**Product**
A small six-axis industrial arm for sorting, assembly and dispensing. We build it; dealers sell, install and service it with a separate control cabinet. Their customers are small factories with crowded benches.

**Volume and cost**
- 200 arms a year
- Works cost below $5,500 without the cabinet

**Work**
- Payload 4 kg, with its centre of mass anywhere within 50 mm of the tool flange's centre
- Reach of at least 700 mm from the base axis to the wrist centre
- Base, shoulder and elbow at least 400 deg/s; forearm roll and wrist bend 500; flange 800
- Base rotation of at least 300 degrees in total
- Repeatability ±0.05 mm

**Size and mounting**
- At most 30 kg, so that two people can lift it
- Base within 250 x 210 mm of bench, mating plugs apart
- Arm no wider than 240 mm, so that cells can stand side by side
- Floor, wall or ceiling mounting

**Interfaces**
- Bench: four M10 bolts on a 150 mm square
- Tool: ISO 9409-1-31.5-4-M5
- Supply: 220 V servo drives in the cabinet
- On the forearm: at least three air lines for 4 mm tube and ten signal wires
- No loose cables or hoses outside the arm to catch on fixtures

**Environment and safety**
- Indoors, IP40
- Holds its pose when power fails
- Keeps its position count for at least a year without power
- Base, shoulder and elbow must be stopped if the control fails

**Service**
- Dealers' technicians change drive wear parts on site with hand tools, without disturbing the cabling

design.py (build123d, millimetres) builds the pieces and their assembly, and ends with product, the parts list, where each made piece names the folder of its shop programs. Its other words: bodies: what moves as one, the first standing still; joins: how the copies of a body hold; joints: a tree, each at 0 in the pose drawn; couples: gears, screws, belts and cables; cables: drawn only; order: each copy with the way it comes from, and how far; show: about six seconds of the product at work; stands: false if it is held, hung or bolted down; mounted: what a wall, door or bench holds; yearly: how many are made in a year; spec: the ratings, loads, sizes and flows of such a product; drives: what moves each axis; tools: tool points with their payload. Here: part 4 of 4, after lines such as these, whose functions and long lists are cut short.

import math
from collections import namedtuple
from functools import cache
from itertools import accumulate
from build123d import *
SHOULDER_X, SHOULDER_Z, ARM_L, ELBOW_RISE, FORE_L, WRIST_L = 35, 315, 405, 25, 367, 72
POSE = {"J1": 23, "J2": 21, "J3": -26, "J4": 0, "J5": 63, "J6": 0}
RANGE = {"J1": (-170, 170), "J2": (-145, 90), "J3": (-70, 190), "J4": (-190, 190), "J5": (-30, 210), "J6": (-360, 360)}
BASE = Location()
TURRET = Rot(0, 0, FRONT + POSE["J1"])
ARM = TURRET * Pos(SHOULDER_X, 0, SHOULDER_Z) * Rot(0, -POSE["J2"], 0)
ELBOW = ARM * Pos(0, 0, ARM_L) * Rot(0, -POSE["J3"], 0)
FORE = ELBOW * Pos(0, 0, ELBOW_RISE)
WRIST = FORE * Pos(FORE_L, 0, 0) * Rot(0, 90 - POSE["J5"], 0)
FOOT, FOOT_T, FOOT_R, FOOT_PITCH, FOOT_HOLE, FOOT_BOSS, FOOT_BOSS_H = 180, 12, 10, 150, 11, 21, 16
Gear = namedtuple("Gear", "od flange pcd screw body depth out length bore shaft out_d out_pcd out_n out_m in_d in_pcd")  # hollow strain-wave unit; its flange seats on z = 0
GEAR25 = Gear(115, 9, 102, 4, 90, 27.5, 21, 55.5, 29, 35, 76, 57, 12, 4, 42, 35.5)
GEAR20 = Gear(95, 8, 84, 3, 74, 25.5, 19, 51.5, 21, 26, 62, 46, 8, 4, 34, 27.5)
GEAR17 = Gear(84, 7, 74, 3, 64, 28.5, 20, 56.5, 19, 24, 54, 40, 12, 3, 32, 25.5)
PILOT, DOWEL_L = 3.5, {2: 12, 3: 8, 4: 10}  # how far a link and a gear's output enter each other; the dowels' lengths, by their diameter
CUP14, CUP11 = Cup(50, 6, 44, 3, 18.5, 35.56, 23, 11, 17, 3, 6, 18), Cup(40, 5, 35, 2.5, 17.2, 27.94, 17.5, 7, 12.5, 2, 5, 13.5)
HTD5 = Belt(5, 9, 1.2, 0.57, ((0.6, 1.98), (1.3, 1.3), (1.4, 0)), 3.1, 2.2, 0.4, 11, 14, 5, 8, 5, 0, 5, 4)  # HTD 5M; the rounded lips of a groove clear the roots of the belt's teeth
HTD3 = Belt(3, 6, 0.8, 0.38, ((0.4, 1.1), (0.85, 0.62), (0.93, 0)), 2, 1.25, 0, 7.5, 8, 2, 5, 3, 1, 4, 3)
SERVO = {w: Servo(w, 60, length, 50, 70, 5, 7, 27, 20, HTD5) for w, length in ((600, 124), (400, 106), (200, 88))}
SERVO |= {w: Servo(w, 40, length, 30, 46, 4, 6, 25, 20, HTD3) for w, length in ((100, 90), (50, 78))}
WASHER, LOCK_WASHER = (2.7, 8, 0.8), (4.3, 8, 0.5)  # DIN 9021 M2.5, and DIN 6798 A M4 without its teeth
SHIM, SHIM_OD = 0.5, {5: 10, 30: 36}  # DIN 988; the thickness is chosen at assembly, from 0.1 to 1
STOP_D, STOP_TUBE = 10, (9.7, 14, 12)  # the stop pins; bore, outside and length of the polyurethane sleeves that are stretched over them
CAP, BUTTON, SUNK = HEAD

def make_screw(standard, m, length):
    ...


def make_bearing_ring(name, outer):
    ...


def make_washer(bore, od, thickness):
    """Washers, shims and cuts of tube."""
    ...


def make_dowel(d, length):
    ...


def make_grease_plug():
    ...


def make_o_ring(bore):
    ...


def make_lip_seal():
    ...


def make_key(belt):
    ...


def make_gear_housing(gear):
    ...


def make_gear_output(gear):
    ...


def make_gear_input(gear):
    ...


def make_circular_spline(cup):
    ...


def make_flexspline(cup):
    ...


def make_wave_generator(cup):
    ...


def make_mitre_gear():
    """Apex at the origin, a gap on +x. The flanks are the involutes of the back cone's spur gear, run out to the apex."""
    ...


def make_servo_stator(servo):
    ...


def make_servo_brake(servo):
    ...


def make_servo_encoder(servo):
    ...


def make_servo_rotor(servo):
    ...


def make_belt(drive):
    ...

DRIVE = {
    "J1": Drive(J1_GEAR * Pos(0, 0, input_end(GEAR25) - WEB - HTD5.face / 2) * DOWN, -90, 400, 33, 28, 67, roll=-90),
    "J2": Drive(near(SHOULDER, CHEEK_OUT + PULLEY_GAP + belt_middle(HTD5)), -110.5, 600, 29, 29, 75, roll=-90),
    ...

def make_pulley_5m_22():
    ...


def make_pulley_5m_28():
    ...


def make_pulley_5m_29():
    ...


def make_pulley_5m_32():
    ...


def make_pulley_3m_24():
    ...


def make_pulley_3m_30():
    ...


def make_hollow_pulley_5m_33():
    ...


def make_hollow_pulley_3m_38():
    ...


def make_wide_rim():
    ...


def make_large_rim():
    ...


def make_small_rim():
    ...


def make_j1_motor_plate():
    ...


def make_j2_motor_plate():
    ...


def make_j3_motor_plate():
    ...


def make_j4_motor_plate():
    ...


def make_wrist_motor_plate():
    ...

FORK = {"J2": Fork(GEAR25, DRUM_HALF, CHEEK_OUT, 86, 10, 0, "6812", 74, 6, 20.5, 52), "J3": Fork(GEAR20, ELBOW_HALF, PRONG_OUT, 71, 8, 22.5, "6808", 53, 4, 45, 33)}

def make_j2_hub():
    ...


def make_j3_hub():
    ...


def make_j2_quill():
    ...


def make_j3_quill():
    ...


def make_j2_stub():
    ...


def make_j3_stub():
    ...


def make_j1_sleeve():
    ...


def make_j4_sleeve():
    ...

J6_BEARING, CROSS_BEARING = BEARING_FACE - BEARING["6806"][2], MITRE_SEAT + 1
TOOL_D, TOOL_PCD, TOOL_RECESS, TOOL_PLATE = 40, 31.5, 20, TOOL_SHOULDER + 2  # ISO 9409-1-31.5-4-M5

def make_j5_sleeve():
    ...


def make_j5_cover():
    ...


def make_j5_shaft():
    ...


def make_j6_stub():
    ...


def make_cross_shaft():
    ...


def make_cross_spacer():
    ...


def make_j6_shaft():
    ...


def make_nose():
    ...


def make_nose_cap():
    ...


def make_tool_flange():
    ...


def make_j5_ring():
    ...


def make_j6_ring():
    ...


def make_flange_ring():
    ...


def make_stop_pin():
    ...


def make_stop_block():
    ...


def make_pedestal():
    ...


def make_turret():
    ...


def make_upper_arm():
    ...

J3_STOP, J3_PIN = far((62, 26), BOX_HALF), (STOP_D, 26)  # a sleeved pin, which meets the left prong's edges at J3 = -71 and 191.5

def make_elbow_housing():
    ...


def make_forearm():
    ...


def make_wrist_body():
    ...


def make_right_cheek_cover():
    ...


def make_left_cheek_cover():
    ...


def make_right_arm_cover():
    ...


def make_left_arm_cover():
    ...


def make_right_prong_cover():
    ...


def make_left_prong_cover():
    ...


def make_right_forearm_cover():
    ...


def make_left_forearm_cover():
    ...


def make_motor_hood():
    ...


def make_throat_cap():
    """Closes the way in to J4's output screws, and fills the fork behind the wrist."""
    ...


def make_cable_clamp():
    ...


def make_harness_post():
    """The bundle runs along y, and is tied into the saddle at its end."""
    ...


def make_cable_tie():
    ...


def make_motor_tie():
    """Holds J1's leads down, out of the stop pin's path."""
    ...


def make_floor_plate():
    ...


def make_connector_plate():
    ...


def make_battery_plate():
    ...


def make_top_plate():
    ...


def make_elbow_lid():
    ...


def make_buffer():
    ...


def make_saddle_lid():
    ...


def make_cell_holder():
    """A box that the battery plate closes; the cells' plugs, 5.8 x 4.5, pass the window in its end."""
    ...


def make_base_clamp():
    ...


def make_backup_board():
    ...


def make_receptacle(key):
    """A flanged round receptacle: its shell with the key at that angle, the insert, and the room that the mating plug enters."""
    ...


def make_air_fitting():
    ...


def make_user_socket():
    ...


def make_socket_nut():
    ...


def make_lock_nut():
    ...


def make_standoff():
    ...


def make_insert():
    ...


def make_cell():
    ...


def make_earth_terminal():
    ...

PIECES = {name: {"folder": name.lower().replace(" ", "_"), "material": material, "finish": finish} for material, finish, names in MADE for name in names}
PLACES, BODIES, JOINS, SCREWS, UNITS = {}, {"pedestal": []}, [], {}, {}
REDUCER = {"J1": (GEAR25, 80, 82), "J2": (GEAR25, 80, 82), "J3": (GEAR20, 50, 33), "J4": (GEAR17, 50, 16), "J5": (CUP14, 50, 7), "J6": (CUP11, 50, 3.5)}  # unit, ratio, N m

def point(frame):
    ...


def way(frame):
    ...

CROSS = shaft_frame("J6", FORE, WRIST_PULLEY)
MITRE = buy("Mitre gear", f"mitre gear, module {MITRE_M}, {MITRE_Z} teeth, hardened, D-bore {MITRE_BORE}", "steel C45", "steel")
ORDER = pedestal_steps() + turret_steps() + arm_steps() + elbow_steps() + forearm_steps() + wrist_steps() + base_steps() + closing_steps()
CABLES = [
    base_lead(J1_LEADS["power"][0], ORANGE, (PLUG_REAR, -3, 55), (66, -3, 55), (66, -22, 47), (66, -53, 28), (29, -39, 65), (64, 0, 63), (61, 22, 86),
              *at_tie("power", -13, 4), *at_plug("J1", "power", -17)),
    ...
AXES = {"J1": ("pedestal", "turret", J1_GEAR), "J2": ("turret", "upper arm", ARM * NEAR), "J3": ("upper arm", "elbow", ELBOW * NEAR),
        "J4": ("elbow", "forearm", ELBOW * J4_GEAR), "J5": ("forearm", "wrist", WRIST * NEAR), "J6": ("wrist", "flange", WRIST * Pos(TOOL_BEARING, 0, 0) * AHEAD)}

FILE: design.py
# Through belt and gear, at 70%, the motors give 84, 108, 33, 14, 7 and 4 N m without a break, and three times that in a peak; each drive's current is held to its gear's peak.
# At top speed they turn at 5800 to 6440 rpm. At their peaks the belts of J1, J2 and J3 pull 121, 136 and 80 N, where a 9 mm 5M belt bears 150.
# Stretched out with 4 kg, J2 holds 82 N m, or 85 with a gripper: its gear is rated 82 for its life at 2000 rpm, and may carry a mean of 113.
# The controller keeps the arm out of itself: J3 stays above -60 while J4 is rolled, and J2 above -138 beyond 135 degrees of J1.
# On a wall J1 holds up to 94 N m, on the same gear as J2. J4 to J6 end by software only.
RATING = {"J1": (82, 178, 410), "J2": (82, 178, 460), "J3": (33, 73, 520), "J4": (14, 34, 560), "J5": (7, 18, 560), "J6": (3.5, 8.3, 900)}  # rated and peak N m, degrees a second
MOTOR_LINK = {"J1": ("pedestal", BASE), "J2": ("turret", TURRET), "J3": ("upper arm", ARM), "J4": ("elbow", ELBOW), "J5": ("forearm", FORE), "J6": ("forearm", FORE)}


def hinge(name, fixed, moves, frame, **more):
    return {"name": name, "type": "hinge", "on": fixed, "moves": moves, "at": point(frame), "axis": way(frame), **more}


JOINTS, COUPLES = [hinge("cross shaft", "wrist", "cross shaft", CROSS * Pos(0, 0, CROSS_BEARING))], []
for axis, (fixed, moves, frame) in AXES.items():
    (unit, ratio, _), (carrier, link), pulley_body = REDUCER[axis], MOTOR_LINK[axis], "cross shaft" if axis == "J6" else f"{axis} input"
    JOINTS += [hinge(axis, fixed, moves, frame, range=[end - POSE[axis] for end in RANGE[axis]]),
               hinge(f"{axis} input", fixed, f"{axis} input", frame), hinge(f"{axis} rotor", carrier, f"{axis} rotor", link * DRIVE[axis].mount)]
    parts = ("gear input", "gear housing" if axis in FORK else "gear output") if isinstance(unit, Gear) else ("wave generator", "flexspline")
    COUPLES += [{"follows": f"{axis} input", "drive": axis, "ratio": ratio
                 + 1 if axis in FORK else -ratio, "between": [f"{axis} {part}-1" for part in parts], "unit": True}]
    if axis == "J6":
        COUPLES += [{"follows": "cross shaft", "drive": "J6 input", "ratio": -1, "between": ["Mitre gear-2", "Mitre gear-1"]}]
    COUPLES += [{"follows": f"{axis} rotor", "drive": pulley_body, "between": [UNITS[f"{axis} rotor"], UNITS[pulley_body]], "belt": f"{axis} belt-1"}]
JOINTS.append(JOINTS.pop(0))


def copies(name, piece):
    return [at * piece for at in PLACES[name]]


if __name__ == "__main__":
    assembly = Compound(children=[
        *copies("Hollow pulley 5M 33", make_hollow_pulley_5m_33()),  # Hollow pulley 5M 33
        *copies("Pedestal", make_pedestal()),  # Pedestal
        *copies("Stop block", make_stop_block()),  # Stop block
        *copies("J1 motor plate", make_j1_motor_plate()),  # J1 motor plate
        *copies("Pulley 5M 22", make_pulley_5m_22()),  # Pulley 5M 22
        *copies("Pulley 5M 28", make_pulley_5m_28()),  # Pulley 5M 28
        *copies("Large rim", make_large_rim()),  # Large rim
        *copies("Wide rim", make_wide_rim()),  # Wide rim
        *copies("Turret", make_turret()),  # Turret
        *copies("Stop pin", make_stop_pin()),  # Stop pin
        *copies("J1 sleeve", make_j1_sleeve()),  # J1 sleeve
        *copies("J2 motor plate", make_j2_motor_plate()),  # J2 motor plate
        *copies("Saddle lid", make_saddle_lid()),  # Saddle lid
        *copies("Buffer", make_buffer()),  # Buffer
        *copies("Upper arm", make_upper_arm()),  # Upper arm
        *copies("J2 hub", make_j2_hub()),  # J2 hub
        *copies("J2 quill", make_j2_quill()),  # J2 quill
        *copies("J2 stub", make_j2_stub()),  # J2 stub
        *copies("J3 motor plate", make_j3_motor_plate()),  # J3 motor plate
        *copies("Hollow pulley 3M 38", make_hollow_pulley_3m_38()),  # Hollow pulley 3M 38
        *copies("J4 motor plate", make_j4_motor_plate()),  # J4 motor plate
        *copies("Pulley 3M 30", make_pulley_3m_30()),  # Pulley 3M 30
        *copies("Small rim", make_small_rim()),  # Small rim
        *copies("Elbow housing", make_elbow_housing()),  # Elbow housing
        *copies("Motor hood", make_motor_hood()),  # Motor hood
        *copies("J3 hub", make_j3_hub()),  # J3 hub
        *copies("J3 quill", make_j3_quill()),  # J3 quill
        *copies("J3 stub", make_j3_stub()),  # J3 stub
        *copies("Pulley 5M 29", make_pulley_5m_29()),  # Pulley 5M 29
        *copies("Pulley 5M 32", make_pulley_5m_32()),  # Pulley 5M 32
        *copies("Forearm", make_forearm()),  # Forearm
        *copies("J4 sleeve", make_j4_sleeve()),  # J4 sleeve
        *copies("Throat cap", make_throat_cap()),  # Throat cap
        *copies("J6 shaft", make_j6_shaft()),  # J6 shaft
        *copies("Nose cap", make_nose_cap()),  # Nose cap
        *copies("Tool flange", make_tool_flange()),  # Tool flange
        *copies("Flange ring", make_flange_ring()),  # Flange ring
        *copies("J6 ring", make_j6_ring()),  # J6 ring
        *copies("Nose", make_nose()),  # Nose
        *copies("Wrist body", make_wrist_body()),  # Wrist body
        *copies("J5 shaft", make_j5_shaft()),  # J5 shaft
        *copies("J5 cover", make_j5_cover()),  # J5 cover
        *copies("J6 stub", make_j6_stub()),  # J6 stub
        *copies("Cross spacer", make_cross_spacer()),  # Cross spacer
        *copies("Cross shaft", make_cross_shaft()),  # Cross shaft
        *copies("J5 sleeve", make_j5_sleeve()),  # J5 sleeve
        *copies("J5 ring", make_j5_ring()),  # J5 ring
        *copies("Wrist motor plate", make_wrist_motor_plate()),  # Wrist motor plate
        *copies("Pulley 3M 24", make_pulley_3m_24()),  # Pulley 3M 24
        *copies("Base clamp", make_base_clamp()),  # Base clamp
        *copies("Connector plate", make_connector_plate()),  # Connector plate
        *copies("Cell holder", make_cell_holder()),  # Cell holder
        *copies("Battery plate", make_battery_plate()),  # Battery plate
        *copies("Backup board", make_backup_board()),  # Backup board
        *copies("Floor plate", make_floor_plate()),  # Floor plate
        *copies("Top plate", make_top_plate()),  # Top plate
        *copies("Cable clamp", make_cable_clamp()),  # Cable clamp
        *copies("Harness post", make_harness_post()),  # Harness post
        *copies("Elbow lid", make_elbow_lid()),  # Elbow lid
        *copies("Right arm cover", make_right_arm_cover()),  # Right arm cover
        *copies("Left arm cover", make_left_arm_cover()),  # Left arm cover
        *copies("Right cheek cover", make_right_cheek_cover()),  # Right cheek cover
        *copies("Left cheek cover", make_left_cheek_cover()),  # Left cheek cover
        *copies("Right prong cover", make_right_prong_cover()),  # Right prong cover
        *copies("Left prong cover", make_left_prong_cover()),  # Left prong cover
        *copies("Right forearm cover", make_right_forearm_cover()),  # Right forearm cover
        *copies("Left forearm cover", make_left_forearm_cover()),  # Left forearm cover
        *copies("J1 gear housing", make_gear_housing(GEAR25)),  # J1 gear housing
        *copies("J1 gear output", make_gear_output(GEAR25)),  # J1 gear output
        *copies("J1 gear input", make_gear_input(GEAR25)),  # J1 gear input
        *copies("O-ring 90", make_o_ring(90)),  # O-ring 90
        *copies("400 W stator", make_servo_stator(SERVO[400])),  # 400 W stator
        *copies("400 W brake", make_servo_brake(SERVO[400])),  # 400 W brake
        *copies("400 W encoder", make_servo_encoder(SERVO[400])),  # 400 W encoder
        *copies("400 W rotor", make_servo_rotor(SERVO[400])),  # 400 W rotor
        *copies("Key 5x8", make_key(HTD5)),  # Key 5x8
        *copies("J1 belt", make_belt(DRIVE["J1"])),  # J1 belt
        *copies("600 W stator", make_servo_stator(SERVO[600])),  # 600 W stator
        *copies("600 W brake", make_servo_brake(SERVO[600])),  # 600 W brake
        *copies("600 W encoder", make_servo_encoder(SERVO[600])),  # 600 W encoder
        *copies("600 W rotor", make_servo_rotor(SERVO[600])),  # 600 W rotor
        *copies("J2 gear housing", make_gear_housing(GEAR25)),  # J2 gear housing
        *copies("J2 gear output", make_gear_output(GEAR25)),  # J2 gear output
        *copies("J2 gear input", make_gear_input(GEAR25)),  # J2 gear input
        *copies("6812 outer ring", make_bearing_ring("6812", outer=True)),  # 6812 outer ring
        *copies("6812 inner ring", make_bearing_ring("6812", outer=False)),  # 6812 inner ring
        *copies("Lip seal", make_lip_seal()),  # Lip seal
        *copies("6803 outer ring", make_bearing_ring("6803", outer=True)),  # 6803 outer ring
        *copies("6803 inner ring", make_bearing_ring("6803", outer=False)),  # 6803 inner ring
        *copies("J2 belt", make_belt(DRIVE["J2"])),  # J2 belt
        *copies("200 W stator", make_servo_stator(SERVO[200])),  # 200 W stator
        *copies("200 W brake", make_servo_brake(SERVO[200])),  # 200 W brake
        *copies("200 W encoder", make_servo_encoder(SERVO[200])),  # 200 W encoder
        *copies("200 W rotor", make_servo_rotor(SERVO[200])),  # 200 W rotor
        *copies("J4 gear housing", make_gear_housing(GEAR17)),  # J4 gear housing
        *copies("J4 gear output", make_gear_output(GEAR17)),  # J4 gear output
        *copies("J4 gear input", make_gear_input(GEAR17)),  # J4 gear input
        *copies("100 W stator", make_servo_stator(SERVO[100])),  # 100 W stator
        *copies("100 W brake", make_servo_brake(SERVO[100])),  # 100 W brake
        *copies("100 W encoder", make_servo_encoder(SERVO[100])),  # 100 W encoder
        *copies("100 W rotor", make_servo_rotor(SERVO[100])),  # 100 W rotor
        *copies("Key 2x5", make_key(HTD3)),  # Key 2x5
        *copies("O-ring 64", make_o_ring(64)),  # O-ring 64
        *copies("J4 belt", make_belt(DRIVE["J4"])),  # J4 belt
        *copies("O-ring 74", make_o_ring(74)),  # O-ring 74
        *copies("J3 gear housing", make_gear_housing(GEAR20)),  # J3 gear housing
        *copies("J3 gear output", make_gear_output(GEAR20)),  # J3 gear output
        *copies("J3 gear input", make_gear_input(GEAR20)),  # J3 gear input
        *copies("6808 outer ring", make_bearing_ring("6808", outer=True)),  # 6808 outer ring
        *copies("6808 inner ring", make_bearing_ring("6808", outer=False)),  # 6808 inner ring
        *copies("J3 belt", make_belt(DRIVE["J3"])),  # J3 belt
        *copies("626 outer ring", make_bearing_ring("626", outer=True)),  # 626 outer ring
        *copies("626 inner ring", make_bearing_ring("626", outer=False)),  # 626 inner ring
        *copies("Mitre gear", make_mitre_gear()),  # Mitre gear
        *copies("Washer", make_washer(*WASHER)),  # Washer
        *copies("Lock washer", make_washer(*LOCK_WASHER)),  # Lock washer
        *copies("Shim 5", make_washer(5, SHIM_OD[5], SHIM)),  # Shim 5
        *copies("Shim 30", make_washer(30, SHIM_OD[30], SHIM)),  # Shim 30
        *copies("Stop sleeve", make_washer(*STOP_TUBE)),  # Stop sleeve
        *copies("Elbow stop pin", make_dowel(*J3_PIN)),  # Elbow stop pin
        *copies("Dowel 2x12", make_dowel(2, DOWEL_L[2])),  # Dowel 2x12
        *copies("Dowel 3x8", make_dowel(3, DOWEL_L[3])),  # Dowel 3x8
        *copies("Dowel 4x10", make_dowel(4, DOWEL_L[4])),  # Dowel 4x10
        *copies("Grease plug", make_grease_plug()),  # Grease plug
        *copies("Cable tie", make_cable_tie()),  # Cable tie
        *copies("Motor tie", make_motor_tie()),  # Motor tie
        *copies("J6 wave generator", make_wave_generator(CUP11)),  # J6 wave generator
        *copies("RB2508 outer ring", make_bearing_ring("RB2508", outer=True)),  # RB2508 outer ring
        *copies("RB2508 inner ring", make_bearing_ring("RB2508", outer=False)),  # RB2508 inner ring
        *copies("J6 flexspline", make_flexspline(CUP11)),  # J6 flexspline
        *copies("J6 circular spline", make_circular_spline(CUP11)),  # J6 circular spline
        *copies("MR84 outer ring", make_bearing_ring("MR84", outer=True)),  # MR84 outer ring
        *copies("MR84 inner ring", make_bearing_ring("MR84", outer=False)),  # MR84 inner ring
        *copies("6710 outer ring", make_bearing_ring("6710", outer=True)),  # 6710 outer ring
        *copies("6710 inner ring", make_bearing_ring("6710", outer=False)),  # 6710 inner ring
        *copies("6806 outer ring", make_bearing_ring("6806", outer=True)),  # 6806 outer ring
        *copies("6806 inner ring", make_bearing_ring("6806", outer=False)),  # 6806 inner ring
        *copies("O-ring 40", make_o_ring(40)),  # O-ring 40
        *copies("J5 wave generator", make_wave_generator(CUP14)),  # J5 wave generator
        *copies("MR148 outer ring", make_bearing_ring("MR148", outer=True)),  # MR148 outer ring
        *copies("MR148 inner ring", make_bearing_ring("MR148", outer=False)),  # MR148 inner ring
        *copies("J5 flexspline", make_flexspline(CUP14)),  # J5 flexspline
        *copies("J5 circular spline", make_circular_spline(CUP14)),  # J5 circular spline
        *copies("50 W stator", make_servo_stator(SERVO[50])),  # 50 W stator
        *copies("50 W brake", make_servo_brake(SERVO[50])),  # 50 W brake
        *copies("50 W encoder", make_servo_encoder(SERVO[50])),  # 50 W encoder
        *copies("50 W rotor", make_servo_rotor(SERVO[50])),  # 50 W rotor
        *copies("J5 belt", make_belt(DRIVE["J5"])),  # J5 belt
        *copies("J6 belt", make_belt(DRIVE["J6"])),  # J6 belt
        *copies("Insert", make_insert()),  # Insert
        *copies("Base connector", make_receptacle(key=0)),  # Base connector
        *copies("Signal connector", make_receptacle(key=90)),  # Signal connector
        *copies("Air fitting", make_air_fitting()),  # Air fitting
        *copies("Lock nut", make_lock_nut()),  # Lock nut
        *copies("Backup cell", make_cell()),  # Backup cell
        *copies("Standoff", make_standoff()),  # Standoff
        *copies("Earth terminal", make_earth_terminal()),  # Earth terminal
        *copies("User socket", make_user_socket()),  # User socket
        *copies("Socket nut", make_socket_nut()),  # Socket nut
        *copies("Countersunk screw M3x8", make_screw(SUNK, 3, 8)),  # Countersunk screw M3x8
        *copies("Countersunk screw M3x10", make_screw(SUNK, 3, 10)),  # Countersunk screw M3x10
        *copies("Countersunk screw M5x12", make_screw(SUNK, 5, 12)),  # Countersunk screw M5x12
        *copies("Cap screw M2x16", make_screw(CAP, 2, 16)),  # Cap screw M2x16
        *copies("Cap screw M2.5x5", make_screw(CAP, 2.5, 5)),  # Cap screw M2.5x5
        *copies("Cap screw M2.5x8", make_screw(CAP, 2.5, 8)),  # Cap screw M2.5x8
        *copies("Cap screw M2.5x10", make_screw(CAP, 2.5, 10)),  # Cap screw M2.5x10
        *copies("Cap screw M3x8", make_screw(CAP, 3, 8)),  # Cap screw M3x8
        *copies("Cap screw M3x10", make_screw(CAP, 3, 10)),  # Cap screw M3x10
        *copies("Cap screw M3x12", make_screw(CAP, 3, 12)),  # Cap screw M3x12
        *copies("Cap screw M3x14", make_screw(CAP, 3, 14)),  # Cap screw M3x14
        *copies("Cap screw M3x16", make_screw(CAP, 3, 16)),  # Cap screw M3x16
        *copies("Cap screw M3x20", make_screw(CAP, 3, 20)),  # Cap screw M3x20
        *copies("Cap screw M3x40", make_screw(CAP, 3, 40)),  # Cap screw M3x40
        *copies("Cap screw M4x8", make_screw(CAP, 4, 8)),  # Cap screw M4x8
        *copies("Cap screw M4x10", make_screw(CAP, 4, 10)),  # Cap screw M4x10
        *copies("Cap screw M4x14", make_screw(CAP, 4, 14)),  # Cap screw M4x14
        *copies("Cap screw M4x16", make_screw(CAP, 4, 16)),  # Cap screw M4x16
        *copies("Cap screw M4x20", make_screw(CAP, 4, 20)),  # Cap screw M4x20
        *copies("Cap screw M6x25", make_screw(CAP, 6, 25)),  # Cap screw M6x25
        *copies("Cap screw M5x12", make_screw(CAP, 5, 12)),  # Cap screw M5x12
        *copies("Button screw M3x6", make_screw(BUTTON, 3, 6)),  # Button screw M3x6
        *copies("Button screw M3x8", make_screw(BUTTON, 3, 8)),  # Button screw M3x8
        *copies("Button screw M3x12", make_screw(BUTTON, 3, 12)),  # Button screw M3x12
        *copies("Button screw M4x8", make_screw(BUTTON, 4, 8)),  # Button screw M4x8
        *copies("Button screw M4x10", make_screw(BUTTON, 4, 10)),  # Button screw M4x10
    ])

product = {
    "name": "Six-axis industrial arm, 4 kg",
    "yearly": 200,
    "pieces": PIECES,
    "bodies": BODIES,
    "joins": JOINS,
    "joints": JOINTS,
    "couples": COUPLES,
    "drives": [{"joint": axis, "by": UNITS[f"{axis} motor"], "rated": rated, "peak": peak, "speed": speed, "brake": True, **({"with": "J5"} if axis == "J6" else {})}
               for axis, (rated, peak, speed) in RATING.items()],
    "tools": [{"on": "Tool flange-1", "at": point(WRIST * Pos(WRIST_L, 0, 0)), "payload_kg": 4}],
    # Through the base connector, from the cabinet, where the drives and the brake outputs are fused; 42 contacts and the earth:
    #   220 V three-phase from six servo drives, 18 contacts: J1 2.8 A (held to 5.9 in a peak), J2 3.8 A (6.2), J3 1.6 A (3.5), J4 1.1 A (2.7), J5 0.7 A (1.8), J6 0.7 A (1.3)
    #   24 V, 1.9 A from the drives' brake outputs, 12 contacts: 0.35 A for each brake of J1 to J3, 0.27 A for each of J4 to J6
    #   the six motors' earth cores, 6 contacts; each earths its case, and through its plate the link that carries it; 6 contacts are spare
    #   protective earth, by the 2.5 mm2 green lead to a locked screw of its own; a second earth screw stands outside
    # Through the signal connector, which carries no mains; 44 of its 55 contacts:
    #   5 V, 0.6 A from the drives' encoder inputs, 24 contacts and 6 for the screens: 0.1 A for each encoder, read on a twisted pair
    #   24 V, 1.5 A from the controller's outputs, 12 contacts, by the black cable (12 x 0.14 mm2) to the user socket
    #   3.6 V, 0.2 mA from the two cells through the backup board's diodes, by the red lead to 2 contacts, on which the encoders' backup pairs are joined
    #     each cell has a diode against charging, and a 100 mA fuse guards the line
    # Two cables of fine-stranded, ETFE-insulated torsion grade run to each servo, and end in plugs of their own:
    #   orange, power: three phases and earth of 0.5 mm2 (J4 to J6: 0.2), and the brake's pair of 0.2; 5 or 4 mm across
    #   green, encoder: three pairs of 0.08 mm2 under a screen, for supply, data and backup; 4 mm across
    # The stop button, on the pendant, opens the drives' contactor, and the brakes fall.
    "cables": CABLES,
    "order": ORDER,
    "show": [{"move": {"J1": -95, "J2": -45, "J3": 15, "J5": -52}, "seconds": 1.3},
             {"move": {"J2": -66, "J3": 16, "J5": -23, "J6": 90}, "seconds": 0.8},
             {"move": {"J2": -30, "J3": 20, "J5": -53}, "seconds": 0.7},
             {"move": {"J1": 85, "J2": -50, "J3": 40, "J4": 90, "J5": -10, "J6": -270}, "seconds": 1.7},
             {"move": {axis: 0 for axis in AXES}, "seconds": 1.5}],
    "stands": False,
    "mounted": ["Pedestal-1"],
    "spec": {"grams": 26000, "volts": 220, "ip": 40, "mates": [["Tool flange-1", f"PCD {TOOL_PCD}"], ["Pedestal-1", f"holes {FOOT_PITCH}"]]},
}
